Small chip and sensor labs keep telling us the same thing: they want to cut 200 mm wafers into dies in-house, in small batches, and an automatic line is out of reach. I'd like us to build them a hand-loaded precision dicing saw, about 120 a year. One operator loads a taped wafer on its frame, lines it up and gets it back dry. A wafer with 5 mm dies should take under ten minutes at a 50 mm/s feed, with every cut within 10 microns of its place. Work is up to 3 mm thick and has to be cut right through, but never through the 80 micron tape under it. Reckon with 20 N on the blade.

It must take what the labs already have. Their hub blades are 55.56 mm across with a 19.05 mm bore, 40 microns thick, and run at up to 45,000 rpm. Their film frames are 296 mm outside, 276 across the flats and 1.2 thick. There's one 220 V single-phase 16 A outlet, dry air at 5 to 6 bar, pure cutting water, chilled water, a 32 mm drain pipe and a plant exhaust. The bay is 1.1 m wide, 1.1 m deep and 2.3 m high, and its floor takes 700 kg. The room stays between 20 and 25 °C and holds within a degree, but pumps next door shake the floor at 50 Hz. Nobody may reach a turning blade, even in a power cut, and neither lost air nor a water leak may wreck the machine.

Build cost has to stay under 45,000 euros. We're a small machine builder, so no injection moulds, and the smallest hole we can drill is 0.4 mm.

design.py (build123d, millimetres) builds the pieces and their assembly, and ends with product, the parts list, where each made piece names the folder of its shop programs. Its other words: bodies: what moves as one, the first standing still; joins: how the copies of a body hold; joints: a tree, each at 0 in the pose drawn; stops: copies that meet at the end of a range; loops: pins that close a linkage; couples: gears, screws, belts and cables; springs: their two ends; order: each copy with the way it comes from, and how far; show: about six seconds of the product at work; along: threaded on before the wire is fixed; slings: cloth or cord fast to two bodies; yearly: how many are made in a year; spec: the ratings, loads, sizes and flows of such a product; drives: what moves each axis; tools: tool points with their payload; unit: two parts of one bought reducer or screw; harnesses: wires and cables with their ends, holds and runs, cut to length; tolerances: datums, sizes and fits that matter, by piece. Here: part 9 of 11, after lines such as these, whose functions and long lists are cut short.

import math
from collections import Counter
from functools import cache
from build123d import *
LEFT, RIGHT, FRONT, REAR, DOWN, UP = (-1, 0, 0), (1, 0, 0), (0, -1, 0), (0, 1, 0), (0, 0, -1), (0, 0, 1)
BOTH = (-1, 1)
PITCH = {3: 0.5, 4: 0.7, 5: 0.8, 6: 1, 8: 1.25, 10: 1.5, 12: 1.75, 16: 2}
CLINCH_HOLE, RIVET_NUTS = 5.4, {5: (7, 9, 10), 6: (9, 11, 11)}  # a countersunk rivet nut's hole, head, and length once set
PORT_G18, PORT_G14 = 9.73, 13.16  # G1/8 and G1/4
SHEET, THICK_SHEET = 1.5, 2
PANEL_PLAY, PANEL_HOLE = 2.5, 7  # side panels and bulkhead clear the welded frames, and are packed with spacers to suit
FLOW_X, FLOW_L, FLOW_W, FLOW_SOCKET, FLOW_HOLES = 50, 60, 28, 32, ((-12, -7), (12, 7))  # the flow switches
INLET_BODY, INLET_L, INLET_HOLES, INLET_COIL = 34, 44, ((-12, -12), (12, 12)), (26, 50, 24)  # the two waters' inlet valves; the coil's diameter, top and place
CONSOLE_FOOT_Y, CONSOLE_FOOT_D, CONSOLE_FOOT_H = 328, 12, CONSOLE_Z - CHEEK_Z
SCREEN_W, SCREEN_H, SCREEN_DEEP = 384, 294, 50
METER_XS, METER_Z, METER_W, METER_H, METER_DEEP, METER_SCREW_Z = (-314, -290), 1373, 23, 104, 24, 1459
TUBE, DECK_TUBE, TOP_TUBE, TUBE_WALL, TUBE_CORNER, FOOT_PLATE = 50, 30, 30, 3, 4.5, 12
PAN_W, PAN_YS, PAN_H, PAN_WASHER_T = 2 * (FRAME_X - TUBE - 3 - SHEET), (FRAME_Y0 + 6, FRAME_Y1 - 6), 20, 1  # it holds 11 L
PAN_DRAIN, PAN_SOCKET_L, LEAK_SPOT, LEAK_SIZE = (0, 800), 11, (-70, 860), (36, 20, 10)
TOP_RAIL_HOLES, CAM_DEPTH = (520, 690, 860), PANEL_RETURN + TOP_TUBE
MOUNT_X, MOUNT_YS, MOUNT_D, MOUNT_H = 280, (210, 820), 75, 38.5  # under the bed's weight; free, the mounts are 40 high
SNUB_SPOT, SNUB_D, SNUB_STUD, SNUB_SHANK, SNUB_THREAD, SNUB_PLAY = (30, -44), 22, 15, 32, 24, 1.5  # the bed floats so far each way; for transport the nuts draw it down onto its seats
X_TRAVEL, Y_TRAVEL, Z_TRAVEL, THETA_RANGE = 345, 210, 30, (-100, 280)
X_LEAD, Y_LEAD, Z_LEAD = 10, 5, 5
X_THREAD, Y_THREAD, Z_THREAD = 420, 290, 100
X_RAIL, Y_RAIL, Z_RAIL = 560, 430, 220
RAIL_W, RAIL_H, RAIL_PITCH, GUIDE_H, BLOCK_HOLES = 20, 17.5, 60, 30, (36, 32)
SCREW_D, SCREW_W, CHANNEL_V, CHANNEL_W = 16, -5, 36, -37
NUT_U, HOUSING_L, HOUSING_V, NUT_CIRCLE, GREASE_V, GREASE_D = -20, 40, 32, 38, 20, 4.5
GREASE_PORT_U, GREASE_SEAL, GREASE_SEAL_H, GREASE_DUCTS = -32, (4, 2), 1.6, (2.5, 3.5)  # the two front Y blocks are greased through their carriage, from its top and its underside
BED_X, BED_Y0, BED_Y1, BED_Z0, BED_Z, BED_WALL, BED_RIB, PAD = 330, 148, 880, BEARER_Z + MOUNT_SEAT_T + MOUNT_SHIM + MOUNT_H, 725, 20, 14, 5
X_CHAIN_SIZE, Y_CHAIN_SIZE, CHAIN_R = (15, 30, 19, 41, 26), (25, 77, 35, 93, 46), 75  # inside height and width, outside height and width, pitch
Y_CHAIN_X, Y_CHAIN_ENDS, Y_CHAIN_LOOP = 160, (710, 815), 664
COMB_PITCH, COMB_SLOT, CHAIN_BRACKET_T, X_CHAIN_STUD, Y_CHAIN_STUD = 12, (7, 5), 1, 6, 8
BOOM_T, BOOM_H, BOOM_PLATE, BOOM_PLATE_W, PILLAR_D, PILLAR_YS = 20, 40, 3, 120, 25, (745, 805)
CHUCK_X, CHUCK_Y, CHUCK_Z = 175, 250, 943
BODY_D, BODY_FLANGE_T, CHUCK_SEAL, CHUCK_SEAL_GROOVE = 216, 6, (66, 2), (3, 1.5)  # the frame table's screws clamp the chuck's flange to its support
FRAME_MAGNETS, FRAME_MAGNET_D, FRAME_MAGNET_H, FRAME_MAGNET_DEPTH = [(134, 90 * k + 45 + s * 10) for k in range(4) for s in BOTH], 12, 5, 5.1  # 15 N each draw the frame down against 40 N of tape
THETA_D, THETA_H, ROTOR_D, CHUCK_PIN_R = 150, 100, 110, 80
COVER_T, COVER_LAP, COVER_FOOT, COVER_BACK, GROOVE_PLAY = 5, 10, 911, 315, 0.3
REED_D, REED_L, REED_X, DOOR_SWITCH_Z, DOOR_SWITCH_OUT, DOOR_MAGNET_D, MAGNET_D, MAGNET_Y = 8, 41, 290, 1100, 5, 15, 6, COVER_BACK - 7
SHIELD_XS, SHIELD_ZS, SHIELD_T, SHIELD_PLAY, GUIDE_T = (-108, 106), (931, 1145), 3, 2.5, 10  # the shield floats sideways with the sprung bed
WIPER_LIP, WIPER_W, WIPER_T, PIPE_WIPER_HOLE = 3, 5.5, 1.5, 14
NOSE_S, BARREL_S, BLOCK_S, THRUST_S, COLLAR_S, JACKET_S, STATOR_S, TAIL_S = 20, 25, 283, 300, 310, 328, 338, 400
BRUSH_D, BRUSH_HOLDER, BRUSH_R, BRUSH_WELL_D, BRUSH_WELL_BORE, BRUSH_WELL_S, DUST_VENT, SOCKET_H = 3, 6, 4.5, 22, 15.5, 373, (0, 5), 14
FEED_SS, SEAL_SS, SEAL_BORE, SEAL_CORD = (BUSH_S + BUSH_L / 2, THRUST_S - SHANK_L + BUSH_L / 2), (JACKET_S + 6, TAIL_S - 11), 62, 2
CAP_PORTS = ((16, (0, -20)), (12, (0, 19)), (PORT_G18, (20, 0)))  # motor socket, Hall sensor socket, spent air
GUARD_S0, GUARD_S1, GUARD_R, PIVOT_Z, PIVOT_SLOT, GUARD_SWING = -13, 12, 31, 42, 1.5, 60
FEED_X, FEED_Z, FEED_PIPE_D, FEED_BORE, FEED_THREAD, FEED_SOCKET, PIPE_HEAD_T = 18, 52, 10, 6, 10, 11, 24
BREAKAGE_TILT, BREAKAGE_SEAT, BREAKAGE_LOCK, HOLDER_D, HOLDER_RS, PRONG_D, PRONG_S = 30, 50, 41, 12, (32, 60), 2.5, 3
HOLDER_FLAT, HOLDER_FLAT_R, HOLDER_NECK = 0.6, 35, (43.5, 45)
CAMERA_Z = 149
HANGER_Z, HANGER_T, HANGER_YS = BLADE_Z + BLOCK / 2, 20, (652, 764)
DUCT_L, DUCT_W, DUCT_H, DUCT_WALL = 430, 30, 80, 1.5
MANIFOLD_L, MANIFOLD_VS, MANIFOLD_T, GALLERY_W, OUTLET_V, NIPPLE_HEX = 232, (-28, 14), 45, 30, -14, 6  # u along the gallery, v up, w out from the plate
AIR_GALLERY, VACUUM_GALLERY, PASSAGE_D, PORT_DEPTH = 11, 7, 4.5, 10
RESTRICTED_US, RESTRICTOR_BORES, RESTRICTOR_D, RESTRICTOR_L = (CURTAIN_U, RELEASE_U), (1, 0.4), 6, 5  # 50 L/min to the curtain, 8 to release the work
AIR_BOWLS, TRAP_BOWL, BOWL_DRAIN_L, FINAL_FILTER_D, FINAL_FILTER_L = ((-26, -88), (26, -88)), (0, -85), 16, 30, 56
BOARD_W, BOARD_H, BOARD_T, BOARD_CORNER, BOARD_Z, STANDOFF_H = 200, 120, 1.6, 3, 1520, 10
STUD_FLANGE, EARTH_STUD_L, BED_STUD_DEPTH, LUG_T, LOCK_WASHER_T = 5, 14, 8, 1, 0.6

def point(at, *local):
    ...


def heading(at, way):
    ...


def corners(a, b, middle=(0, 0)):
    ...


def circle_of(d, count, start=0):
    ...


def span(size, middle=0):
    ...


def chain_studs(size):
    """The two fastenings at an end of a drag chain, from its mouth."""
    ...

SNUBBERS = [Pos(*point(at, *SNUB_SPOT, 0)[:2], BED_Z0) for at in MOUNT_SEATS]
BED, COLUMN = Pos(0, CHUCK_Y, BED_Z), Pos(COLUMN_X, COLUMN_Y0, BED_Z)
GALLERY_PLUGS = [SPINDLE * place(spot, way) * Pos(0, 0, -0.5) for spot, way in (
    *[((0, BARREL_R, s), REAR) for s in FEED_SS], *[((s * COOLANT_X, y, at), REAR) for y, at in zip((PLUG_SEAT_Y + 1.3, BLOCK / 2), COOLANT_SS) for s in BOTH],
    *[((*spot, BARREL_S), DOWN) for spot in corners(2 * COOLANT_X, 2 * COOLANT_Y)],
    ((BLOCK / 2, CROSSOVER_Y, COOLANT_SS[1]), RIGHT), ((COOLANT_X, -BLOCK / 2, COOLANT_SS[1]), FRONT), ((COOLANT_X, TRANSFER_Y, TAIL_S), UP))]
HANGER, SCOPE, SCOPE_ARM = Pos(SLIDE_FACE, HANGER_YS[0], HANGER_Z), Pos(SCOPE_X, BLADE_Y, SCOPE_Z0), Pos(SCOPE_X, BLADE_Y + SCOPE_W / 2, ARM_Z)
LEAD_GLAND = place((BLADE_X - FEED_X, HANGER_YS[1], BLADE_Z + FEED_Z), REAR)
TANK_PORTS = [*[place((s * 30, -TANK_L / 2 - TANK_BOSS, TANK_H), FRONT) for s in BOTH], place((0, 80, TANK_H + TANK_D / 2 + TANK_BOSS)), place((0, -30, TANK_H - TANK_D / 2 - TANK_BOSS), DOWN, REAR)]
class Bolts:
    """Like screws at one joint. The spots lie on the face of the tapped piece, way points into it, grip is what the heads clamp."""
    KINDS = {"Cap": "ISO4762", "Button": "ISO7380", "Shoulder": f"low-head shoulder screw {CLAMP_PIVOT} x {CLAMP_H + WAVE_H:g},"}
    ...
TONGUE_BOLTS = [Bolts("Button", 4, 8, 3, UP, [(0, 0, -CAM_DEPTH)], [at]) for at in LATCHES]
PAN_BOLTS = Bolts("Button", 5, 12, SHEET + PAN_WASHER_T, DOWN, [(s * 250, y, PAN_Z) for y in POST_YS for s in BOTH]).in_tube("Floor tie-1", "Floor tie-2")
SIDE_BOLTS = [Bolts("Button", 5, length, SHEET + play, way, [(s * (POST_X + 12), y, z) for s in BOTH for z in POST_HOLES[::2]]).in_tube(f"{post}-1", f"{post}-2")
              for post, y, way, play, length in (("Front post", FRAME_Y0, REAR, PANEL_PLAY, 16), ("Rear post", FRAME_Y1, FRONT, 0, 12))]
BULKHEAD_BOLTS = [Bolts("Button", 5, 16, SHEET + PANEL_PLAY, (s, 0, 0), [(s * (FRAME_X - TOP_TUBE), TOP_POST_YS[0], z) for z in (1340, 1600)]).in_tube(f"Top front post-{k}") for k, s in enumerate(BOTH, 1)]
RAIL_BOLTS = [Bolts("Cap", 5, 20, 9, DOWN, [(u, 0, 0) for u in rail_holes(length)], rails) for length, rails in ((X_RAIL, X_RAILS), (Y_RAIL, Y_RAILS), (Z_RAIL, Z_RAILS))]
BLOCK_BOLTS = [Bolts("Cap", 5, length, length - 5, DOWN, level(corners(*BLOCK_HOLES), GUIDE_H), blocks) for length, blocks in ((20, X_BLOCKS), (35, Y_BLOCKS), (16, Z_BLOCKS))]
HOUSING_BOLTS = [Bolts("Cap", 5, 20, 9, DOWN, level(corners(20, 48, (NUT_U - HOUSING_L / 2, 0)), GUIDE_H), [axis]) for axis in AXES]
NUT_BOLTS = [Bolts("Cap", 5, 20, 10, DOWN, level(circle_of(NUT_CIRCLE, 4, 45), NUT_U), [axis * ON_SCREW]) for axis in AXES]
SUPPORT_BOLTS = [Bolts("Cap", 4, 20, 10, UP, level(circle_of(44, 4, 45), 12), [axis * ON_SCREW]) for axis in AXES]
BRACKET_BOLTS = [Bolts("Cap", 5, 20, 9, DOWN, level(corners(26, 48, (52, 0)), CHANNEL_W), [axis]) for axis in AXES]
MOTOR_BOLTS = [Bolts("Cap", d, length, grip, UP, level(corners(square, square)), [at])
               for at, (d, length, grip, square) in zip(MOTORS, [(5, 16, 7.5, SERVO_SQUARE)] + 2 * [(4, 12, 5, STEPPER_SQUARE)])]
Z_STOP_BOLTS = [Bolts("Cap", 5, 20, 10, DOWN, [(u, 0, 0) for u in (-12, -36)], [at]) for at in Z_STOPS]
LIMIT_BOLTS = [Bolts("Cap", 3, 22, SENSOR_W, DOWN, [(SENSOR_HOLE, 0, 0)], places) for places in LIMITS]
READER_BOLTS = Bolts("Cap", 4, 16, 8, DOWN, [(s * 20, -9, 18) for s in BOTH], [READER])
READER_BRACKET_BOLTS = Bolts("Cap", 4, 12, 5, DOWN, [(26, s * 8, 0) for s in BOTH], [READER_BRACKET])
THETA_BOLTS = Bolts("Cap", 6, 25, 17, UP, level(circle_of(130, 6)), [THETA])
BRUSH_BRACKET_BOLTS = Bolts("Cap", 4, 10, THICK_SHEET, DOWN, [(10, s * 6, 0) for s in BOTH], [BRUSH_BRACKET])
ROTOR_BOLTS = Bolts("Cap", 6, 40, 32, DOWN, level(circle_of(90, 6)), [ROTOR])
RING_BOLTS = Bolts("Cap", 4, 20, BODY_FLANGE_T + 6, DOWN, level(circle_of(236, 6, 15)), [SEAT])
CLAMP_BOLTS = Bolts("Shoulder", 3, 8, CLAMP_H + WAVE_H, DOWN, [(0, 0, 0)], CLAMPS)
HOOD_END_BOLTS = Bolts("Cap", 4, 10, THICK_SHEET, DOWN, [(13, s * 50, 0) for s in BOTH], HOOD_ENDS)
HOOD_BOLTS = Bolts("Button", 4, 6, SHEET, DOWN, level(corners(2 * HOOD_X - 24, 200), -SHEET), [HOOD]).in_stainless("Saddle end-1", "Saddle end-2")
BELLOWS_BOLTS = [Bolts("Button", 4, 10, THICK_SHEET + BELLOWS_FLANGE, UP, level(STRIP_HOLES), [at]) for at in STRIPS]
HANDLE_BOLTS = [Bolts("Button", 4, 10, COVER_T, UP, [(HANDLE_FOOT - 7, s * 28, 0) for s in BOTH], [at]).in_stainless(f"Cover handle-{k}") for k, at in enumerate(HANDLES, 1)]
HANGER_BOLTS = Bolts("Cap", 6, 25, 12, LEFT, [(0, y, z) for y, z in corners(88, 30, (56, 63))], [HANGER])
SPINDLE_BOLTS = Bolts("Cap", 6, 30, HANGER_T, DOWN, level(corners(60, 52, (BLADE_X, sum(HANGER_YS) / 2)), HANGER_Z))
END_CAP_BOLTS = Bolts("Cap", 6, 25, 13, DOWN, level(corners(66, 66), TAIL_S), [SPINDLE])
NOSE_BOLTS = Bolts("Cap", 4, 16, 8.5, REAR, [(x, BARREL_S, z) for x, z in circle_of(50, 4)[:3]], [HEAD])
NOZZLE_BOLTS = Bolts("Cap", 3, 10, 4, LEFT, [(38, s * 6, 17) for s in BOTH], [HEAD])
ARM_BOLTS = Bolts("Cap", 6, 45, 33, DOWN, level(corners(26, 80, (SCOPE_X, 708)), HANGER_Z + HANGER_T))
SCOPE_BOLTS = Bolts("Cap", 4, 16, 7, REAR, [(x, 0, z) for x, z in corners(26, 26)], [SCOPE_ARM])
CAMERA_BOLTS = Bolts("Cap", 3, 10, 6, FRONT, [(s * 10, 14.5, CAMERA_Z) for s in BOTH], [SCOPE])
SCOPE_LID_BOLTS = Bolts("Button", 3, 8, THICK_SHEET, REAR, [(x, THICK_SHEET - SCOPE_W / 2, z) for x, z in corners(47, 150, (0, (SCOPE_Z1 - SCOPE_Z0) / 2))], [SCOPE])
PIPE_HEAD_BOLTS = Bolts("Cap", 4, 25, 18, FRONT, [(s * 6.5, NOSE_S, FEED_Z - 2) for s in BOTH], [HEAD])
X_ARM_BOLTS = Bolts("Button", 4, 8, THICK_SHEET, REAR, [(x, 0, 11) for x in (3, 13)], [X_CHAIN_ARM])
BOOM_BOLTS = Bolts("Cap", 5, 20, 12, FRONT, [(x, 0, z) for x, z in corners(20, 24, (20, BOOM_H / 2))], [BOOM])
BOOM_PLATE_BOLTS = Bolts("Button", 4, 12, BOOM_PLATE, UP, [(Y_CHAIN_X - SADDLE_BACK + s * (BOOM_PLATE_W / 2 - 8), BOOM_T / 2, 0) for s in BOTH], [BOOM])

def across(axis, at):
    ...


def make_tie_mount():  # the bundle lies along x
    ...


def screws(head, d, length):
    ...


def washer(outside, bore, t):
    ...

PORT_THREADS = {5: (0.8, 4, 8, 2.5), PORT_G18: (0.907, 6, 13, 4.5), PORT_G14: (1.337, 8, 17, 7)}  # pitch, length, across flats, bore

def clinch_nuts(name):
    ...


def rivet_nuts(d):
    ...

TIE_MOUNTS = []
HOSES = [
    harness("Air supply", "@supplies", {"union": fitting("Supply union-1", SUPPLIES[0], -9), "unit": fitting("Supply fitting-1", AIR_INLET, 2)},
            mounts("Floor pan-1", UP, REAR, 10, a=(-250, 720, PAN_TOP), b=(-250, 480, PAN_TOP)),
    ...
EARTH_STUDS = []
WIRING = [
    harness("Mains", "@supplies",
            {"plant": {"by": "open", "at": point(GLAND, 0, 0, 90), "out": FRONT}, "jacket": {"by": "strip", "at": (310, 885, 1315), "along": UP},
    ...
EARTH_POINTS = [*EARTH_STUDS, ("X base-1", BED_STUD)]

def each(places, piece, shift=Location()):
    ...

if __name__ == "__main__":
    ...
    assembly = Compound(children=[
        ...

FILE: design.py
        *each([at for _, at in TIE_MOUNTS], make_tie_mount()),  # Tie mount
        *clinch_nuts("Clinch nut"),  # Clinch nut
        *clinch_nuts("Stainless clinch nut"),  # Stainless clinch nut
        *rivet_nuts(5),  # Rivet nut M5
        *rivet_nuts(6),  # Rivet nut M6
        *screws("Button", 3, 6),  # Button screw M3x6
        *screws("Button", 3, 8),  # Button screw M3x8
        *screws("Button", 4, 6),  # Button screw M4x6
        *screws("Button", 4, 8),  # Button screw M4x8
        *screws("Button", 4, 10),  # Button screw M4x10
        *screws("Button", 4, 12),  # Button screw M4x12
        *screws("Button", 5, 12),  # Button screw M5x12
        *screws("Button", 5, 16),  # Button screw M5x16
        *each([face for bolts in (SIDE_BOLTS[0], *BULKHEAD_BOLTS) for face in bolts.faces], washer(15, 5.3, PANEL_PLAY)),  # Panel spacer
        *each(PAN_BOLTS.faces, washer(12, 5.3, PAN_WASHER_T), Pos(0, 0, SHEET)),  # Pan washer
        *screws("Cap", 3, 10),  # Cap screw M3x10
        *screws("Cap", 3, 22),  # Cap screw M3x22
        *screws("Cap", 4, 10),  # Cap screw M4x10
        *screws("Cap", 4, 12),  # Cap screw M4x12
        *screws("Cap", 4, 16),  # Cap screw M4x16
        *screws("Cap", 4, 20),  # Cap screw M4x20
        *screws("Cap", 4, 25),  # Cap screw M4x25
        *screws("Cap", 4, 30),  # Cap screw M4x30
        *screws("Cap", 5, 16),  # Cap screw M5x16
        *screws("Cap", 5, 20),  # Cap screw M5x20
        *screws("Cap", 5, 25),  # Cap screw M5x25
        *screws("Cap", 5, 35),  # Cap screw M5x35
        *screws("Cap", 6, 16),  # Cap screw M6x16
        *screws("Cap", 6, 25),  # Cap screw M6x25
        *screws("Cap", 6, 30),  # Cap screw M6x30
        *screws("Cap", 6, 40),  # Cap screw M6x40
        *screws("Cap", 6, 45),  # Cap screw M6x45
        *screws("Cap", 8, 14),  # Cap screw M8x14
        *screws("Cap", 10, 45),  # Cap screw M10x45
        *screws("Cap", 12, 25),  # Cap screw M12x25
    ])


# ---- The product
NOZZLES = ["Front nozzle", "Rear nozzle", "Edge nozzle"]
SENSOR_PRONGS = ["Blade sensor emitter", "Blade sensor receiver"]
AIR_GAUGE, VACUUM_GAUGE = ([(name, "chrome", 62), (f"{name} dial", "#e4e4e4 paint", 5), (f"{name} pointer", "black paint", 0.1), (f"{name} window", "clear", 3)]
                           for name in ("Air gauge", "Vacuum gauge"))
PALE, DARK, ORANGE = "#d2d1cc paint", "#58595a paint", "#dd7c58 plastic"


def made(material, finish, *names):
    return {name: {"folder": name.lower().replace(" ", "_"), "material": material, "finish": finish} for name in names}


def bought(what, material, *parts):
    """The parts of one bought unit, each as (name, finish, grams)."""
    return {name: {"bought": what, "material": material, "finish": finish, "grams": grams} for name, finish, grams in parts}


def thread(male, d, pitch, start, end, spots=((0, 0),), axis="z", **hand):
    ends = lambda spot: [tuple(across(axis, at).from_local_coords(spot)) for at in (start, end)]
    return [{"male": male, "d": d, "pitch": pitch, "from": ends(spot)[0], "to": ends(spot)[1], **hand} for spot in spots]


def some(name, *numbers):
    return [f"{name}-{k}" for k in numbers]


def every(name, count):
    return some(name, *range(1, count + 1))


def one(*names):
    return [f"{name}-1" for name in names]


def screws_of(*joints):
    return [copy for bolts in joints for copy in bolts.copies]


def nuts_of(*joints):
    return [copy for bolts in joints for copy in bolts.nuts]


PIECES = {
    **made("mild steel S235", PALE, "Front post", "Rear post", "Floor rail", "Middle rail", "Deck rail", "Floor tie", "Deck tie", "Bearer", "Front foot plate", "Rear foot plate",
           "Top front post", "Top rear post", "Sole rail", "Top rail", "Top tie", "Door peg", "Mount seat", "Shelf ledge"),
    **made("steel DC01", PALE, "Front panel", "Left side panel", "Right side panel", "Left door", "Right door", "Service plate", "Lower rear panel", "Middle rear panel", "Upper rear panel",
           "Roof", "Floor pan", "Pan side", "Shelf", "Bulkhead"),
    **made("steel DC01", DARK, "Sill", "Left cheek", "Right cheek", "Console", "Console end", "Exhaust bracket"),
    **made("galvanised steel DX51D", "zinc steel", "Screen clamp", "Meter bracket", "Gear plate", "Fan bracket", "Valve plate", "X chain tray", "X chain arm", "Y chain tray", "Y chain plate",
           "Cable riser", "Brush bracket", "Gear plate stay", "Splash hood"),
    **made("stainless steel 304", "stainless steel", "Tray", "Rear wall", "Chamber side", "Coaming side", "Coaming end", "Drain spigot", "Mist spigot", "Mist baffle", "Gutter", "Partition",
           "Air curtain pipe", "Cover handle", "Gun hook", "Saddle cover", "Labyrinth ring", "Saddle end", "Bellows strip", "Chuck support", "Chuck body", "Spindle casing", "Nose cap",
           "Cooling jacket", "Spindle end cap", "Guard pivot", "Nozzle block", *NOZZLES, "Guard spring", "Microscope lid", "Feed pipe", "Lead pipe", "Pipe head", "Sensor holder",
           "Cover keeper", "Mount shim"),
    **made("stainless steel 440C", "ground steel", "Spindle shaft", "Thrust spacer"),
    **made("stainless steel 430", "stainless steel", "Microscope arm"),
    **made("stainless steel 17-4PH", "ground steel", "Blade flange", "Flange nut", "Hub nut", "Frame clamp"),  # bar in the aged state
    **made("bronze CuSn12", "bronze", "Front air bearing", "Rear air bearing", "Thrust plate"),
    **made("cast iron GJL-300", "grey paint", "X base", "Y base"),
    **made("cast iron GJL-300", "nickel", "X carriage", "Y carriage", "Z carriage"),
    **made("steel C45", "blackened steel", "Nut housing", "Z nut housing", "End stop", "Z stop", "Snubber"),
    **made("aluminium 6061-T6", "aluminium", "Servo bracket", "Stepper bracket"),
    **made("aluminium 6061-T6", "anodised aluminium", "Reader bracket", "Spindle hanger", "Frame table", "Fixed guard", "Hinged guard",
           "Microscope housing", "Chain pillar", "Chain boom", "Sensor nut", "Air manifold"),
    **made("ceramic Al2O3", "white ceramic", "Suction plate"),  # fired porous, pores of 10 to 25 microns
    **made("PC", "clear", "Left cover", "Right cover", "Cover bead"),
    **made("acetal (POM)", "black plastic", "Lower track", "Upper track", "Splash shield", "Shield guide", "Water manifold"),
    **made("FR4", "green plastic", "Interface board"),
    **made("PVC", ORANGE, "Exhaust socket", "Drain socket", "Drain pipe"),
    **made("PVC", "grey plastic", "Drain block"),

    **bought("levelling foot M16 x 100, 80 base with pad", "steel", ("Levelling foot", "zinc steel", 430), ("Foot pad", "dark grey rubber", 80)),
    **bought("low swivel castor 65 x 46, 300 kg", "steel", ("Castor fork", "zinc steel", 750), ("Castor wheel", "#6b6a64 plastic", 180)),
    **bought("vibration isolator 75 x 40, M12 stud and M12 socket, 600 N/mm, 3 kN", "steel and rubber", ("Isolator", "black rubber", 430)),
    **bought("flange lock nut M12 with nylon insert, DIN 6926", "steel", ("Snubber nut", "zinc steel", 24)),
    **bought("snap-in flush cam latch 30 x 88 with lock", "zinc", ("Latch case", "#c6c7c9 paint", 90), ("Latch cam", "chrome", 45), ("Latch tongue", "zinc steel", 20)),
    **bought("touch panel 15 inch, cut-out 385 x 295, 24 V 25 W", "aluminium and glass", ("Touch screen", DARK, 4200), ("Screen glass", "#e9eaee plastic", 500)),
    **bought("panel pressure gauge 40, back entry for 6 tube, 10 bar", "steel and acrylic", *AIR_GAUGE),
    **bought("panel vacuum gauge 40, back entry for 6 tube", "steel and acrylic", *VACUUM_GAUGE),
    **bought("panel nut M40 x 1.5", "PA6", ("Gauge nut", "black plastic", 4)),
    **bought("panel nut M22 x 1.5", "PA6", ("Panel nut", "black plastic", 3)),
    **bought("lock nut M20 x 1.5", "brass", ("Union nut", "nickel", 8)),
    **bought("water flowmeter with needle valve, 0.2 to 2 L/min", "acrylic", ("Flowmeter", "#dddddd plastic", 90), ("Flowmeter knob", "black plastic", 10)),
    **bought("emergency stop 22 mm with compact 2 NC block, 40 mm twist head", "PA6", ("Emergency stop switch", "grey plastic", 42), ("Emergency stop button", "#d9524e plastic", 14)),
    **bought("emergency stop legend disc 64", "ABS", ("Stop legend", "#dcd070 plastic", 3)),
    **bought("key switch 22 mm with compact 2 NO block: off, on, and reset with spring return", "zinc", ("Key switch", "chrome", 36), ("Key", "black plastic", 20)),
    **bought("split ring 17", "spring steel", ("Key ring", "nickel", 0.5)),
    **bought("spare key", "brass", ("Spare key", "dark grey steel", 7)),
    **bought("light tower 50, three tiers with buzzer, 24 V 5 W", "PC", ("Tower base", "#d4d3d0 plastic", 160), ("Green lens", "#2f9468 plastic", 45), ("Amber lens", "#fff0a0 plastic", 45),
             ("Red lens", "#dc6a5c plastic", 45), ("Tower ring", "#dedede plastic", 14), ("Tower cap", "#dedede plastic", 12)),
    **bought("main isolator switch 2 pole 20 A, 22 mm hole", "PA6", ("Main switch", "yellow plastic", 110), ("Main switch knob", "red plastic", 20)),
    **bought("magnetic cover interlock switch M8 x 1, two reed contacts, 24 V, with lead", "stainless steel", ("Cover switch", "stainless steel", 12)),
    **bought("magnetic door interlock switch M8 x 1, two reed contacts, 24 V, with lead", "brass", ("Door switch", "nickel", 12)),
    **bought("solenoid guard lock 60 x 26 x 19, bolt 5, stroke 8, locked by spring, holds 500 N, with bolt contact and lead, 24 V 6 W", "stainless steel",
             ("Cover lock", "stainless steel", 140), ("Cover lock bolt", "stainless steel", 6)),
    **bought("air blow gun with bent nozzle", "acetal (POM)", ("Blow gun", ORANGE, 80), ("Gun trigger", ORANGE, 18), ("Gun nozzle", "chrome", 16)),
    **bought("coiled PU air hose 6 x 4, 2.5 m", "TPU", ("Coiled hose", "#f59a84 plastic", 48)),
    **bought("clear PU tube 6 x 4, 260 long", "TPU", ("Rinse tube", "#c9ccd2 plastic", 5)),
    **bought("push-in bulkhead union 6, M20", "brass", ("Hose union", "nickel", 45)),
    **bought("push-in bulkhead union 10, M20", "stainless steel", ("Supply union", "stainless steel", 50)),
    **bought("cable gland M20, 7 to 13", "PA6", ("Mains gland", "black plastic", 12)),
    **bought("flexible PVC duct hose 63", "soft PVC", ("Mist hose", "grey plastic", 420)),
    **bought("PVC drain hose 32 with hard spiral, smooth bore, bends to R 110", "soft PVC", ("Drain hose", "grey plastic", 110)),
    **bought("PVC elbow 90, solvent socket 32 to hose tail 32", "PVC", ("Drain elbow", "grey plastic", 34)),
    **bought("compression limiter sleeve M5 x 12, for hole 7", "stainless steel", ("Drain block sleeve", "stainless steel", 1.3)),
    **bought("worm drive hose clip 50 to 70", "stainless steel", ("Mist hose clip", "stainless steel", 14)),
    **bought("worm drive hose clip 25 to 40", "stainless steel", ("Drain hose clip", "stainless steel", 10)),
    **bought("bellows way cover 250 x 60, 14 folds, 62 to 454 long, left", "rubber coated fabric", ("Left bellows", "black rubber", 420)),
    **bought("bellows way cover 250 x 60, 14 folds, 62 to 454 long, right", "rubber coated fabric", ("Right bellows", "black rubber", 420)),
    **bought("clip-on slide profile 5 x 9 for 2 sheet, 675 long", "UHMW-PE", ("Bellows runner", "white plastic", 19)),
    **{name: entry for a, length in zip("XYZ", (X_RAIL, Y_RAIL, Z_RAIL)) for name, entry in bought(
        f"profile rail and carriage 20, standard, {length} long, 17.8 kN", "bearing steel", (f"{a} rail", "ground steel", round(2.21 * length)), (f"{a} block", "ground steel", 300)).items()},
    **{name: entry for a, lead, length in zip("XYZ", (X_LEAD, Y_LEAD, Z_LEAD), (X_THREAD, Y_THREAD, Z_THREAD)) for name, entry in bought(
        f"ground ball screw and nut 16 x {lead}, thread {length} long, 10.8 kN", "bearing steel", (f"{a} ball screw", "bright steel", round(1.45 * length + 45)), (f"{a} ball nut", "grey steel", 230)).items()},
    **bought("fixed support, paired angular contact bearings 7001, FK12 form with lock nut", "bearing steel", ("Fixed support", "blackened steel", 130), ("Fixed support rings", "steel", 25)),
    **bought("free support, deep groove bearing 6000, BF12 form", "bearing steel", ("Free support", "blackened steel", 258), ("Free support ring", "steel", 10)),
    **bought("bellows coupling 4.5 N m, 32 x 40, clamp hubs, bores 10 and 14", "aluminium", ("Servo coupling", "aluminium", 58)),
    **bought("bellows coupling 4.5 N m, 32 x 40, clamp hubs, bores 10 and 8", "aluminium", ("Stepper coupling", "aluminium", 58)),
    **bought("AC servo motor 60 flange, 0.4 kW, 3000 rpm, 1.27 N m, with encoder", "aluminium and steel", ("X motor", "black paint", 1131), ("X motor shaft", "steel", 169)),
    **bought("NEMA stepper motor 23, 56 x 76, shaft 8, 1.9 N m, with encoder", "aluminium and steel", ("Y motor", "black paint", 1015), ("Y motor shaft", "steel", 36)),
    **bought("NEMA stepper motor 23, 56 x 76, shaft 8, 1.9 N m, with encoder and 24 V brake 1.5 N m", "aluminium and steel", ("Z motor", "black paint", 1420), ("Z motor shaft", "steel", 36)),
    **bought("rubber buffer 15 x 10, stud M4", "rubber", ("Buffer", "black rubber", 5)),
    **bought("inductive block sensor 12 x 12 x 28 with fixing slot, 4 mm, PNP 24 V, with lead", "PBT-GF30", ("Limit sensor", "black plastic", 8)),
    **bought("sealed absolute linear encoder 220, 0.1 micron, tapped reading head", "aluminium", ("Scale", "aluminium", 143), ("Scale reader", "black paint", 81)),
    **bought("torque motor 150 x 100, 10 N m, 500 rpm, hole 35, with encoder", "aluminium and steel", ("Theta motor", "black paint", 4200), ("Theta rotor", "nickel", 2800)),
    **bought("vacuum rotary union, bore 5, M10 x 1, with plug-in stem 10", "stainless steel", ("Rotary union", "aluminium", 130), ("Rotary union stem", "steel", 30)),
    **bought("frameless spindle motor 56 x 30, 1.5 kW, 50000 rpm, 0.29 N m, potted, with Hall sensors and leads", "steel and copper", ("Spindle stator", "copper", 560), ("Spindle rotor", "steel", 58)),
    **bought("sprung carbon brush 3 in insulated holder M6, reach 34, with spade terminal", "carbon and PA6", ("Brush", "black plastic", 3)),
    **bought("sprung silver-graphite brush 3 in insulated holder M6, reach 24, with lead", "carbon and PA6", ("Chuck brush", "black plastic", 3)),
    **bought("panel connector M12 power, 3 poles and earth, 630 V 12 A, in a loose screw-in shell M16 x 1.5", "brass", ("Motor socket", "nickel", 16)),
    **bought("panel connector M12, 8 poles, in a loose screw-in shell M12 x 1.5", "brass", ("Hall socket", "nickel", 11)),
    **bought("grease nipple M6, DIN 71412 A", "steel", ("Grease nipple", "zinc steel", 3)),
    **bought("push-in reducing union 10 to 6, grips metal pipe, for pure water, 10 bar", "stainless steel", ("Feed union", "stainless steel", 28)),
    **bought("edge trim with wiper lip for 3 sheet, 205 long, ends bonded", "rubber EPDM", ("Barrel wiper", "black rubber", 5)),
    **bought("edge trim with wiper lip for 3 sheet, 177 long, ends bonded", "rubber EPDM", ("Arm wiper", "black rubber", 4)),
    **bought(f"EPDM grommet, hole {PIPE_WIPER_HOLE}, bore {FEED_PIPE_D}, panel {SHIELD_T}", "rubber EPDM", ("Pipe wiper", "black rubber", 1)),
    **bought("sintered silencer G1/8", "bronze", ("Silencer", "bronze", 8)),
    **bought("push-in fitting G1/8, 6 mm tube, straight, 10 bar", "stainless steel", ("Head fitting", "stainless steel", 12)),
    **bought("push-in fitting M5, 6 mm tube, straight, 10 bar", "stainless steel", ("Pipe head fitting", "stainless steel", 10)),
    **bought("all-stainless swivel elbow for 6 mm tube, push-in, stud M5, 10 bar", "stainless steel", ("Nozzle elbow", "stainless steel", 14)),
    **bought("push-in elbow G1/8, 6 mm tube, swivelling, 10 bar", "brass and PBT", ("Vacuum elbow", "black plastic", 13)),
    **bought("push-in elbow G1/8 with fixed orifice 0.8, 6 mm tube, 10 bar", "brass and PBT", ("Purge elbow", "black plastic", 13)),
    **bought("push-in reducing union 8 to 6, grips metal pipe, 10 bar", "brass", ("Curtain union", "nickel", 20)),
    **bought("EPDM grommet, hole 12, bore 8, panel 1.5", "rubber EPDM", ("Wall grommet", "black rubber", 1)),
    **bought("EPDM grommet, hole 12, bore 6, panel 1.5", "rubber EPDM", ("Hose grommet", "black rubber", 1)),
    **bought("cable gland M20 with two-hole seal, 5 and 2.5", "PA6", ("Arm gland", "black plastic", 12)),
    **bought("cable gland M10 x 1 with two-hole seal, 2.2", "PA6", ("Lead gland", "black plastic", 3)),
    **bought("side-view through-beam sensor head 2.5 x 34, infrared LED 20 mA, sealed, with lead", "stainless steel", ("Blade sensor emitter", "stainless steel", 1)),
    **bought("side-view through-beam sensor head 2.5 x 34, phototransistor, sealed, with lead", "stainless steel", ("Blade sensor receiver", "stainless steel", 1)),
    **bought(f"drag chain 15 x 30 inside, R {CHAIN_R}, travel {X_TRAVEL}", "PA6-GF30", ("X drag chain", "black plastic", 140), ("X chain bracket", "zinc steel", 13)),
    **bought(f"drag chain 25 x 77 inside, R {CHAIN_R}, travel {Y_TRAVEL}", "PA6-GF30", ("Y drag chain", "black plastic", 480), ("Y chain bracket", "zinc steel", 45)),
    **bought("strain relief comb 36 wide, to press in", "PA6-GF30", ("X chain comb", "black plastic", 2)),
    **bought("strain relief comb 80 wide, to press in", "PA6-GF30", ("Y chain comb", "black plastic", 8)),
    **bought("diamond hub blade 55.56 x 0.04, bore 19.05", "aluminium", ("Hub blade", "aluminium", 16)),
    **bought("grooved spring anchor pin 3 x 18", "stainless steel", ("Spring post", "stainless steel", 1)),
    **bought("half-length grooved pin 4 x 12, ISO 8741", "stainless steel", ("Chuck pin", "stainless steel", 1.2)),
    **bought("half-length grooved pin 3 x 8, ISO 8741", "stainless steel", ("Frame pin", "stainless steel", 0.4)),
    **bought("neodymium pot magnet 12 x 5, watertight stainless case, 15 N on 1.2 sheet", "stainless steel", ("Frame magnet", "stainless steel", 4)),
    **bought("half-length grooved pin 4 x 20, ISO 8741", "stainless steel", ("Guard stop pin", "stainless steel", 2)),
    **bought("full-length grooved pin 4 x 14, ISO 8740", "stainless steel", ("Cover catch pin", "stainless steel", 1.4)),
    **bought("camera 29 x 29 with 2x telecentric lens, coaxial LED light and Ethernet lead, which powers both, 5 W", "aluminium and glass", ("Camera", "black paint", 190)),
    **bought("sealed LED ring light 50, M24 x 1, 24 V 3 W", "aluminium", ("Ring light", "aluminium", 45)),
    **bought("high-frequency inverter 1.5 kW, 230 V 8 A with power factor correction, brake chopper, safe stop input and standstill outputs, 105 x 143 x 158", "PC-ABS and aluminium",
             ("Spindle inverter", "dark grey plastic", 1400)),
    **bought("aluminium-clad braking resistor 60 ohm 200 W, 60 x 165 x 30, with leads", "aluminium", ("Braking resistor", "aluminium", 480)),
    **bought("servo drive 0.4 kW, 230 V, 2.8 A, with safe stop input, 40 x 168 x 170", "PC-ABS and aluminium", ("Servo drive", "black plastic", 1000)),
    **bought("closed-loop stepper drive 48 V 4.2 A, with safe stop input, 34 x 118 x 76", "aluminium", ("Stepper drive", "black paint", 280)),
    **bought("enclosed power supply 48 V 5 A 240 W", "aluminium", ("Stepper supply", "aluminium", 750)),
    **bought("mains filter 250 V 20 A", "steel", ("Mains filter", "zinc steel", 350)),
    **bought("DIN rail 35 x 7.5, 430 long", "steel", ("DIN rail", "zinc steel", 150)),
    **bought("rail circuit breaker 2 pole C16", "PA6", ("Breaker", "white plastic", 230)),
    **bought("rail contactor 3 pole 18 A with mirror contact, coil 24 V", "PA6", ("Contactor", "grey plastic", 480)),
    **bought("configurable rail safety relay 24 V, 20 inputs, monitored reset, feedback loop, instant, delayed and guard lock outputs, 45 wide", "PA6", ("Safety relay", "yellow plastic", 290)),
    **bought("DIN rail supply 24 V 6.25 A 150 W, 105 x 90 x 55", "PC-ABS", ("Control supply", "dark grey plastic", 310)),
    **bought("rail earth terminals 4 mm2, 6 ways, with rail contact", "PA6", ("Earth block", "green plastic", 90)),
    **bought("rail fuse terminals 4 mm2, 4 ways, bridged below, with 5 x 20 fuses T10, T4, T4 and T3.15", "PA6", ("Fuse block", "black plastic", 60)),
    **bought("rail terminals 4 mm2, 4 ways, bridged, 32 A", "PA6", ("Mains block", "grey plastic", 40)),
    **bought("rail terminals 4 mm2, 5 ways, bridged, 32 A", "PA6", ("Control block", "blue plastic", 50)),
    **bought("lid for wire duct 30, 430 long", "PVC", ("Duct lid", "grey plastic", 38)),
    **bought("filter mat G3 in self-adhesive frame 160 x 160", "polyester fleece", ("Door filter", "white plastic", 60)),
    **bought("EPDM cable grommet, hole 12, bore 8, panel 1.5", "rubber EPDM", ("Bulkhead grommet", "black rubber", 1)),
    **bought("EPDM cable grommet, hole 12, bore 8, panel 2", "rubber EPDM", ("Gear plate grommet", "black rubber", 1)),
    **bought("collared weld stud M5 x 14 for earthing", "stainless steel", ("Earth stud", "stainless steel", 2)),
    **bought("screw-in earthing stud M5, hexagon collar", "stainless steel", ("Bed earth stud", "stainless steel", 6)),
    **bought(f"slotted wire duct {DUCT_W} x {DUCT_H}, {DUCT_L} long", "PVC", ("Wire duct", "grey plastic", 110)),
    **bought("industrial computer with four-axis motion card, 24 V 45 W", "aluminium", ("Computer", "black paint", 4200)),
    **bought("fan 120 x 25, 24 V 4 W", "PBT-GF30", ("Fan", "black plastic", 160)),
    **bought("air service unit G1/4, filter-regulator and 0.01 micron mist separator, float drains for 6 tube", "aluminium", ("Air unit", "light grey paint", 400)),
    **bought("air reservoir 10 L, 206 x 368, 11 bar, on legs, four ports G1/8", "steel", ("Air reservoir", "light grey paint", 4200)),
    **bought("push-in fitting G1/8 with check valve, 6 mm tube, flow from tube to thread, 10 bar", "brass", ("Check valve", "nickel", 14)),
    **bought("diaphragm pressure switch G1/8, closed above 4.2 bar, 24 V, with lead", "brass", ("Bearing air switch", "brass", 70)),
    **bought("manifold solenoid valve 2/2 for air, seat 3, with face seals and lead, 24 V DC 3 W, closed at rest", "aluminium", ("Air valve", "aluminium", 106)),
    **bought("vacuum ejector with silencer, -88 kPa", "PBT-GF30", ("Ejector", "black plastic", 60)),
    **bought("digital pressure switch G1/8, 0 to 10 bar, PNP 24 V", "PBT-GF30", ("Air pressure switch", "grey plastic", 45)),
    **bought("digital vacuum switch G1/8, 0 to -100 kPa, PNP 24 V", "PBT-GF30", ("Vacuum switch", "grey plastic", 45)),
    **bought("vacuum water separator G1/8, bowl with non-return drain for 6 tube", "PC", ("Water trap", "grey plastic", 150)),
    **bought("manifold solenoid valve 2/2 for water, stainless, seat 3, with face seals and lead, 24 V DC 6 W, closed at rest", "stainless steel", ("Water valve", "stainless steel", 320)),
    **bought(f"screw-in restrictor M{RESTRICTOR_D} x {RESTRICTOR_L}, bore {RESTRICTOR_BORES[0]}", "brass", ("Curtain restrictor", "brass", 1)),
    **bought(f"screw-in restrictor M{RESTRICTOR_D} x {RESTRICTOR_L}, bore {RESTRICTOR_BORES[1]}", "brass", ("Release restrictor", "brass", 1)),
    **bought("double nipple G1/4", "brass", ("Air nipple", "nickel", 22)),
    **bought("double nipple G1/8", "brass", ("Vacuum nipple", "nickel", 12)),
    **bought("double nipple G1/8, stainless", "stainless steel", ("Water nipple", "stainless steel", 11)),
    **bought("in-line air filter G1/8, 0.01 micron, 100 L/min, 10 bar", "aluminium", ("Final filter", "anodised aluminium", 60)),
    **bought("condensate drain elbow G1/8 for 6 tube, opens by its spring below 0.5 bar, 10 bar", "brass", ("Reservoir drain", "nickel", 22)),
    **bought("plug-in double Y, stem 10, four sockets for 6 tube, 10 bar", "PBT-GF30", ("Condensate collector", "black plastic", 20)),
    **bought("solenoid valve 2/2 for water G1/4, stainless, seat 4, with lead, 24 V DC 3 W, closed at rest", "stainless steel", ("Inlet valve", "stainless steel", 420)),
    **bought("push-in fitting G1/4, 6 mm tube, straight, 10 bar", "stainless steel", ("Cooling fitting", "stainless steel", 20)),
    **bought("optical leak sensor 36 x 20 x 10, self-adhesive, PNP 24 V 0.5 A, on while dry, with lead", "PP", ("Leak sensor", "white plastic", 10)),
    **bought("weld-on half socket G1/4", "mild steel S235", ("Pan drain socket", PALE, 12)),
    **bought("screw plug G1/4 with captive seal", "stainless steel", ("Pan drain plug", "stainless steel", 17)),
    **bought("sealing washer 12 x 5.3 x 1", "PA6", ("Pan washer", "white plastic", 0.1)),
    **bought("spacer washer 15 x 5.3 x 2.5", "zinc steel", ("Panel spacer", "zinc steel", 3)),
    **bought("push-in fitting G1/8, 6 mm tube, straight, nickel-plated, 10 bar", "brass", ("Air fitting", "nickel", 12)),
    **bought("push-in fitting G1/8, 6 mm tube, straight, for pure water, 10 bar", "PP", ("Water fitting", "white plastic", 3)),
    **bought("push-in fitting G1/4, 10 mm tube, straight, 10 bar", "stainless steel", ("Supply fitting", "stainless steel", 24)),
    **bought("push-in bulkhead union 6, M20, stainless, with check valve, flow outward", "stainless steel", ("Cooling union", "stainless steel", 45)),
    **bought("piston flow switch for water G1/8, reed sensor closed above 0.5 L/min, 24 V, M8 socket", "stainless steel", ("Flow switch", "stainless steel", 280)),
    **bought("push-in elbow G1/8, 6 mm tube, swivelling, for water, 10 bar", "stainless steel", ("Cooling elbow", "stainless steel", 20)),
    **bought("edge trim for 2 sheet, 355 long", "rubber EPDM", ("Edge trim", "black rubber", 9)),
    **bought("self-adhesive cable tie mount 20 x 20", "PA6", ("Tie mount", "white plastic", 1)),
    **bought("contact block of a load-break switch, 2 poles, 25 A", "PA6", ("Switch block", "grey plastic", 90)),
    **bought("wave spring washer 7 x 4.2 x 0.1, 15 N", "stainless spring steel 301", ("Wave washer", "stainless steel", 0.02)),
    **bought("blind rivet nut M5, countersunk head, knurled, sheet 1.5-4", "zinc steel", ("Rivet nut M5", "zinc steel", 1.7)),
    **bought("blind rivet nut M6, countersunk head, knurled, sheet 1.5-4", "zinc steel", ("Rivet nut M6", "zinc steel", 3.4)),
    **bought("serrated lock washer M5, DIN 6798 A", "stainless steel", ("Earth lock washer", "stainless steel", 0.3)),
    **{name: {"bought": standard} for name, standard in (
        ("Foot nut", "ISO4032 M16"), ("Panel stud", "STUD M4x8"), ("Clinch nut", "CLINCH M4"), ("Earth nut", "ISO4032 M5"), ("Chain nut", "ISO4032 M4"),
        ("Standoff", f"STANDOFF M3x{STANDOFF_H}"), ("Column dowel", "ISO2338 8x35"), ("Hanger dowel", "ISO2338 6x20"), ("Door switch nut", "ISO4035 M8x1"),
        ("Theta dowel", "ISO2338 6x20"), ("Chuck brush nut", "ISO4035 M6"), ("Stem seal", "ORING 8x1.5"), ("Feed pipe seal", "ORING 8x1"), ("Console foot", f"FOOT {CONSOLE_FOOT_D}x{CONSOLE_FOOT_H}"),
        ("Chuck seal", "ORING {}x{}".format(*CHUCK_SEAL)), ("Grease port seal", "ORING {}x{}".format(*GREASE_SEAL)),
        ("Jacket seal", f"ORING {SEAL_BORE}x{SEAL_CORD}"), ("Cover magnet", f"MAGNET {MAGNET_D}x{COVER_T}"), ("Door magnet", f"MAGNET {DOOR_MAGNET_D}x{COVER_T}"),
        *[(bolts.piece, bolts.standard) for bolts in Bolts.every])},
    # Screws and nuts that water reaches are stainless. So are all small and sheet metal screws, which a nylon patch locks
    **{name: {"bought": standard, "material": "stainless steel", "finish": "stainless steel"} for name, standard in (
        ("Pipe plug", "ISO4026 M5x6 A2, thread sealant"), ("Curtain plug", "ISO4026 M6x6 A2, thread sealant"), ("Sensor set screw", "ISO4026 M4x6 A2, nylon patch"),
        ("Bearing plug", "ISO4026 M3x3 A2, thread sealant"), ("Feed pipe set screw", "ISO4026 M4x6 A2, thread locker"),
        ("Stainless clinch nut", "CLINCH M4"),  # age-hardened, for stainless sheet
        *[(bolts.piece, f"{bolts.standard} A2, nylon patch") for bolts in Bolts.every if bolts.head == "Button" or bolts.d < 5 or bolts is ROTOR_BOLTS])},
    **bought(f"{CLAMP_BOLTS.standard}, hardened and ground, nylon patch", "stainless steel 420", (CLAMP_BOLTS.piece, "ground steel", 1)),
}
PIECES["Y front block"] = dict(PIECES["Y block"])
for name in ("Coiled hose", "Mist hose", "Drain hose", "Left bellows", "Right bellows", "Wall grommet", "Hose grommet", "Bulkhead grommet", "Gear plate grommet", "Edge trim", "Wave washer",
             "Barrel wiper", "Arm wiper", "Pipe wiper"):
    PIECES[name]["flexible"] = True
for d, (*_, long) in RIVET_NUTS.items():
    PIECES[f"Rivet nut M{d}"] |= {"set": True, "threads": thread(False, d, PITCH[d], d + 0.5 - long, -long)}

for names, threads in (
    (["Levelling foot"], thread(True, 16, 2, 64, 135)),
    (["Front foot plate", "Rear foot plate"], thread(False, 16, 2, *span(FOOT_PLATE))),
    (["Isolator"], thread(False, 12, 1.75, 0, 15) + thread(True, 12, 1.75, MOUNT_H, MOUNT_H + 37)),
    (["Touch screen"], thread(False, 4, 0.7, -SCREEN_DEEP, 8 - SCREEN_DEEP, corners(SCREEN_W - 24, 200))),
    (["Air gauge", "Vacuum gauge"], thread(True, 40, 1.5, 0, -24)),
    (["Latch cam"], thread(False, 4, 0.7, -CAM_DEPTH - 2.5, 7 - CAM_DEPTH)),
    (["Gauge nut"], thread(False, 40, 1.5, 0, 6)),
    (["Flowmeter"], thread(False, 4, 0.7, -METER_DEEP, 8 - METER_DEEP, [(0, -20), (0, 20)])),
    (["Emergency stop switch", "Key switch", "Main switch"], thread(True, 22, 1.5, 0, -22)),
    (["Tower base"], thread(True, 22, 1.5, 0, -14)),
    (["Panel nut"], thread(False, 22, 1.5, 0, 6)),
    (["Hose union", "Supply union", "Cooling union"], thread(True, 20, 1.5, 0, -22)),
    (["Mains gland"], thread(True, 20, 1.5, 0, -9)),
    (["Earth stud"], thread(True, 5, 0.8, STUD_FLANGE, EARTH_STUD_L)),
    (["Bed earth stud"], thread(True, 5, 0.8, STUD_FLANGE, EARTH_STUD_L) + thread(True, 5, 0.8, 0, -BED_STUD_DEPTH)),
    ([CLAMP_BOLTS.piece], thread(True, 3, 0.5, 0, CLAMP_BOLTS.grip - CLAMP_BOLTS.length)),
    (["X chain bracket"], thread(True, 4, 0.7, 0, X_CHAIN_STUD, chain_studs(X_CHAIN_SIZE))),
    (["Y chain bracket"], thread(True, 4, 0.7, 0, Y_CHAIN_STUD, chain_studs(Y_CHAIN_SIZE))),
    (["Arm gland"], thread(True, 20, 1.5, 0, -8)),
    (["Lead gland"], thread(True, FEED_PIPE_D, 1, 0, -8)),
    (["Union nut"], thread(False, 20, 1.5, 0, 5)),
    (["X block", "Y front block", "Y block", "Z block"], thread(False, 5, 0.8, GUIDE_H, GUIDE_H - 6, corners(*BLOCK_HOLES))),
    *[([f"{a} ball screw"], thread(True, SCREW_D, lead, 0, -length) + thread(True, 12, 1, 22, 36)) for a, lead, length in zip("XYZ", (X_LEAD, Y_LEAD, Z_LEAD), (X_THREAD, Y_THREAD, Z_THREAD))],
    *[([f"{a} ball nut"], thread(False, SCREW_D, lead, NUT_U + 10, NUT_U - 40)) for a, lead in zip("XYZ", (X_LEAD, Y_LEAD, Z_LEAD))],
    (["Fixed support rings"], thread(False, 12, 1, 23, 31)),
    (["Curtain restrictor", "Release restrictor"], thread(True, RESTRICTOR_D, PITCH[RESTRICTOR_D], 0, -RESTRICTOR_L)),
    (["Buffer"], thread(True, 4, 0.7, 0, -6)),
    (["Scale reader"], thread(False, 4, 0.7, 18, 1, [(-20, -9), (20, -9)])),
    (["Theta motor"], thread(False, 6, 1, 0, 9, circle_of(130, 6))),
    (["Theta rotor"], thread(False, 6, 1, THETA_H, THETA_H - 9, circle_of(90, 6))),
    (["Rotary union"], thread(True, 10, 1, 0, -10)),
    (["Grease nipple"], thread(True, 6, 1, 0, -5)),
    (["Cover switch", "Door switch"], thread(True, 8, 1, 0, -REED_L)),
    (["Brush", "Chuck brush"], thread(True, BRUSH_HOLDER, 1, 0, -12)),
    *[([f"{name} socket"], thread(True, d, 1.5, 0, -8)) for name, (d, _) in zip(("Motor", "Hall"), CAP_PORTS)],
    (["Spindle shaft"], thread(True, 8, 0.75, -19, -12, left=True)),  # the drag of the cut tightens both nuts
    (["Flange nut"], thread(False, 8, 0.75, -5, 0, left=True)),
    (["Blade flange"], thread(True, 18, 1, -12, -6, left=True)),
    (["Hub nut"], thread(False, 18, 1, -6, -1, left=True)),
    (["Guard pivot"], thread(True, 5, 0.8, -2, -8)),
    (["Fixed guard"], thread(False, 5, 0.8, GUARD_S1, NOSE_S, [(0, PIVOT_Z)], "y")),
    (["Camera"], thread(False, 3, 0.5, 14.5, 9.5, [(s * 10, CAMERA_Z) for s in BOTH], "y")),
    (["Ring light"], thread(True, 24, 1, 0, 8)),
    *[(names, thread(True, port, PORT_THREADS[port][0], 0, -PORT_THREADS[port][1])) for port, names in (
        (5, ["Pipe head fitting", "Nozzle elbow"]), (PORT_G14, ["Supply fitting", "Cooling fitting"]),
        (PORT_G18, ["Head fitting", "Vacuum elbow", "Purge elbow", "Cooling elbow", "Silencer", "Air fitting", "Water fitting", "Air pressure switch", "Vacuum switch", "Check valve", "Bearing air switch", "Reservoir drain"]))],
    (["Air reservoir"], [{"male": False, "d": PORT_G18, "pitch": 0.907, "from": point(at, 0, 0, 0), "to": point(at, 0, 0, -PORT_DEPTH)} for at in TANK_PORTS]),
    *[([name], thread(True, port, pitch, 0, -long) + thread(True, port, pitch, NIPPLE_HEX, NIPPLE_HEX + long))
      for name, port in (("Air nipple", PORT_G14), ("Vacuum nipple", PORT_G18), ("Water nipple", PORT_G18)) for pitch, long, *_ in [PORT_THREADS[port]]],
    *[([name], [entry for s in BOTH for entry in thread(False, port, PORT_THREADS[port][0], s * half, s * (half - PORT_DEPTH), [(0, GALLERY_W)], "x")])
      for name, port, half in (("Air unit", PORT_G14, 47), ("Water trap", PORT_G18, 20))],
    (["Flow switch"], thread(False, 4, 0.7, 0, 8, FLOW_HOLES)
     + [entry for s in BOTH for entry in thread(False, PORT_G18, 0.907, s * FLOW_L / 2, s * (FLOW_L / 2 - PORT_DEPTH), [(0, FLOW_W / 2)], "x")]),
    (["Ejector"], thread(False, PORT_G18, 0.907, -35, -27, [(-4, 9)], "x") + thread(False, PORT_G18, 0.907, 15, 7, [(0, 9)], "y")),
    (["Lead pipe"], thread(True, FEED_PIPE_D, 1, 0, -FEED_THREAD)),  # with thread sealant
    (["Spindle hanger"], [entry for face, s in ((0, 1), (HANGER_YS[1] - HANGER_YS[0], -1))
                          for entry in thread(False, FEED_PIPE_D, 1, face, face + s * (FEED_THREAD + 2), [point(HANGER.inverse() * LEAD_GLAND, 0, 0, 0)[::2]], "y")]),
    (["Sensor holder"], thread(True, HOLDER_D, 1, HOLDER_NECK[1], HOLDER_RS[1])),
    (["Sensor nut"], thread(False, HOLDER_D, 1, 0, 5)),
    (["Chain pillar"], thread(True, 10, 1.5, -3, -14)),
    (["X base"], thread(False, 10, 1.5, 0, -16.5, [(Y_CHAIN_X, y - CHUCK_Y) for y in PILLAR_YS])
     + thread(False, 10, 1.5, BED_Z0 - BED_Z, BED_Z0 - BED_Z + SNUB_STUD + 2, [point(BED.inverse() * at, 0, 0, 0)[:2] for at in SNUBBERS])),
    (["Snubber"], thread(True, 10, 1.5, 3, SNUB_STUD) + thread(True, 12, 1.75, SNUB_THREAD - MOUNT_H - SNUB_SHANK, -MOUNT_H - SNUB_SHANK)),
    (["Snubber nut"], thread(False, 12, 1.75, 0, 16)),
    (["Inlet valve"], thread(False, 4, 0.7, 0, 8, INLET_HOLES) + thread(False, PORT_G14, 1.337, 0, PORT_DEPTH) + thread(False, PORT_G14, 1.337, INLET_L, INLET_L - PORT_DEPTH)),
    (["Final filter"], thread(True, PORT_G18, 0.907, 0, -6) + thread(False, PORT_G18, 0.907, FINAL_FILTER_L, FINAL_FILTER_L - PORT_DEPTH)),
    (["Pan drain socket"], thread(False, PORT_G14, 1.337, 0, PAN_SOCKET_L)),
    (["Pan drain plug"], thread(True, PORT_G14, 1.337, 0, -8)),
):
    for name in names:
        PIECES[name]["threads"] = threads

CASING_PLUGS = {f"Pipe plug-{k}": heading(at, UP) for k, at in enumerate(GALLERY_PLUGS, 2)}
BLOCK_COPIES = [every("X block", 4), every("Y front block", 2) + every("Y block", 2), every("Z block", 4)]
BODIES = {
    "frame": [],
    "x table": [*one("X carriage", "X ball nut", "Nut housing", "Theta motor", "Rotary union", "Saddle cover", "Labyrinth ring"), *BLOCK_COPIES[0], *every("Saddle end", 2), *some("Bellows strip", 2, 3),
                *screws_of(BLOCK_BOLTS[0], HOUSING_BOLTS[0], NUT_BOLTS[0], THETA_BOLTS, HOOD_END_BOLTS, HOOD_BOLTS, *BELLOWS_BOLTS[1:3], X_ARM_BOLTS), *one("X chain arm", "Vacuum elbow", "Pipe plug"),
                "X chain comb-2", *one("X chain bracket", "Grease nipple", "Brush bracket", "Chuck brush", "Chuck brush nut"), *BRUSH_BRACKET_BOLTS.copies, *every("Theta dowel", 2), *some("Chain nut", 1, 2)],
    "chuck": [*one("Theta rotor", "Rotary union stem", "Stem seal", "Chuck support", "Chuck pin", "Frame table", "Chuck body", "Suction plate"), *every("Frame pin", 2), *every("Wave washer", 4),
              "Chuck seal-1", *every("Frame magnet", len(FRAME_MAGNETS)), *screws_of(ROTOR_BOLTS, RING_BOLTS, CLAMP_BOLTS)],
    "y slide": [*one("Y carriage", "Y ball nut", "Z motor", "Scale reader", "Reader bracket"), "Nut housing-2", "Grease nipple-2", "Stepper bracket-2", "Fixed support-3", *BLOCK_COPIES[1], *every("Z rail", 2),
                *some("Grease nipple", 4, 5), *every("Grease port seal", 2),
                *every("Z stop", 2), *some("Buffer", 5, 6), *some("Limit sensor", 5, 6), *one("Chain boom", "Y chain plate", "Y chain bracket"), *some("Chain nut", 3, 4),
                *screws_of(LIMIT_BOLTS[2], BOOM_BOLTS, BOOM_PLATE_BOLTS),
                *screws_of(BLOCK_BOLTS[1], HOUSING_BOLTS[1], NUT_BOLTS[1], RAIL_BOLTS[2], BRACKET_BOLTS[2], SUPPORT_BOLTS[2], MOTOR_BOLTS[2], *Z_STOP_BOLTS, READER_BOLTS, READER_BRACKET_BOLTS)],
    "z slide": [*one("Z carriage", "Z ball nut", "Z nut housing", "Spindle hanger", "Spindle casing", "Nose cap", "Front air bearing", "Rear air bearing", "Thrust spacer", "Thrust plate",
                     "Cooling jacket", "Spindle stator", "Spindle end cap", "Fixed guard", "Guard pivot", "Guard stop pin", "Spring post", "Guard spring", "Microscope arm",
                     "Microscope housing", "Microscope lid", "Camera", "Ring light", "Arm gland", "Lead gland", "Purge elbow"), *BLOCK_COPIES[2], *every("Brush", 2), *every("Jacket seal", 2), *CASING_PLUGS,
                "Grease nipple-3", *every("Bearing plug", 2), *one("Feed pipe", "Lead pipe", "Feed pipe set screw", "Feed union"),
                *one("Motor socket", "Hall socket", "Silencer", "Pipe head", "Pipe head fitting", "Sensor holder", "Sensor nut", "Sensor set screw", *SENSOR_PRONGS),
                *every("Head fitting", 3), *every("Feed pipe seal", 2), *every("Hanger dowel", 2), *PIPE_HEAD_BOLTS.copies,
                *screws_of(BLOCK_BOLTS[2], HOUSING_BOLTS[2], NUT_BOLTS[2], HANGER_BOLTS, SPINDLE_BOLTS, END_CAP_BOLTS, NOSE_BOLTS, ARM_BOLTS, SCOPE_BOLTS, CAMERA_BOLTS, SCOPE_LID_BOLTS)],
    "x screw": one("X ball screw", "Fixed support rings", "Free support ring", "Servo coupling", "X motor shaft"),
    "y screw": [*one("Y ball screw", "Stepper coupling", "Y motor shaft"), "Fixed support rings-2", "Free support ring-2"],
    "z screw": [*one("Z ball screw", "Z motor shaft"), "Fixed support rings-3", "Stepper coupling-2"],
    "spindle": one("Spindle shaft", "Spindle rotor", "Blade flange", "Flange nut", "Hub blade", "Hub nut"),
    "guard": [*one("Hinged guard", "Nozzle block", "Nozzle elbow", *NOZZLES), "Spring post-2", *NOZZLE_BOLTS.copies],
    "shield": [*one("Splash shield", "Barrel wiper", "Arm wiper"), *every("Pipe wiper", 2)],
    "left lock": ["Cover lock bolt-1"],
    "right lock": ["Cover lock bolt-2"],
    "left cover": ["Left cover-1", "Cover handle-1", "Cover magnet-1", "Cover bead-1", *HANDLE_BOLTS[0].copies],
    "right cover": ["Right cover-1", "Cover handle-2", "Cover magnet-2", "Cover bead-2", *HANDLE_BOLTS[1].copies],
    "left door": ["Left door-1", "Door magnet-1", "Door filter-1", *some("Door peg", 1, 2), *some("Latch case", 1, 2)],
    "right door": ["Right door-1", "Door magnet-2", *some("Door peg", 3, 4), *some("Latch case", 3, 4)],
    **{f"latch {k}": [f"Latch cam-{k}", f"Latch tongue-{k}", *bolts.copies] for k, bolts in enumerate(TONGUE_BOLTS, 1)},
    **{f"clamp {k}": [f"Frame clamp-{k}"] for k in range(1, 5)},
    **{f"flow knob {k}": [f"Flowmeter knob-{k}"] for k in (1, 2)},
    "stop button": one("Emergency stop button"),
    "key": one("Key", "Key ring", "Spare key"),
    "main switch": one("Main switch knob"),
    "trigger": one("Gun trigger"),
}

FIXINGS = [(name, f"{name}-{k}", on, heading(at, UP))
           for name, spots in (("Earth stud", EARTH_STUDS), ("Bed earth stud", EARTH_POINTS[-1:]), ("Earth lock washer", EARTH_POINTS), ("Earth nut", EARTH_POINTS), ("Tie mount", TIE_MOUNTS))
           for k, (on, at) in enumerate(spots, 1)]
for copy, on in [*[fixing[1:3] for fixing in FIXINGS], *[pair for bolts in Bolts.every for pair in bolts.nuts.items()]]:
    next((copies for copies in BODIES.values() if on in copies), []).append(copy)

POST_COPIES = [*every("Front post", 2), *every("Rear post", 2)]
TOP_POST_COPIES = [*every("Top front post", 2), *every("Top rear post", 2)]
WELDS = [
    *[(f"{rail}-{k + 1}", post) for rail in ("Floor rail", "Middle rail", "Deck rail") for k in (0, 1) for post in POST_COPIES[k::2]],
    *[(f"{tie}-{k + 1}", post) for tie in ("Floor tie", "Deck tie") for k in (0, 1) for post in POST_COPIES[2 * k:2 * k + 2]],
    *[(bearer, rail) for bearer in every("Bearer", 2) for rail in every("Middle rail", 2)],
    *[(f"{piece}-{k + 1}", f"{tube}-{k // 2 + 1}") for piece, tube in (("Mount seat", "Bearer"), ("Shelf ledge", "Top tie")) for k in range(4)],
    *[("Floor pan-1", other) for other in (*every("Pan side", 2), "Pan drain socket-1")],
    *[(plate, tube) for k, plate in enumerate([*every("Front foot plate", 2), *every("Rear foot plate", 2)]) for tube in (POST_COPIES[k], f"Floor tie-{k // 2 + 1}", f"Floor rail-{k % 2 + 1}")],
    *[(rail, post) for k, rail in enumerate([*every("Sole rail", 2), *every("Top rail", 6)]) for post in TOP_POST_COPIES[k % 2::2]],
    *[(tie, post) for k, tie in enumerate(every("Top tie", 4)) for post in TOP_POST_COPIES[k % 2 * 2:k % 2 * 2 + 2]],
    *[("Tray-1", other) for other in (*one("Rear wall", "Drain spigot", "Mist spigot", "Mist baffle", "Gutter"), *every("Chamber side", 2), *every("Coaming side", 2), *every("Coaming end", 2))],
    *[("Rear wall-1", other) for other in (*every("Chamber side", 2), "Gutter-1")],
    *[(side, end) for side in every("Coaming side", 2) for end in every("Coaming end", 2)],
    ("Sill-1", "Left cheek-1"), ("Sill-1", "Right cheek-1"), ("Console-1", "Console end-1"), ("Console-1", "Console end-2"),
    *zip(every("Door peg", 4), 2 * one("Left door") + 2 * one("Right door")), ("Partition-1", "Air curtain pipe-1"), ("Saddle cover-1", "Labyrinth ring-1"),
]
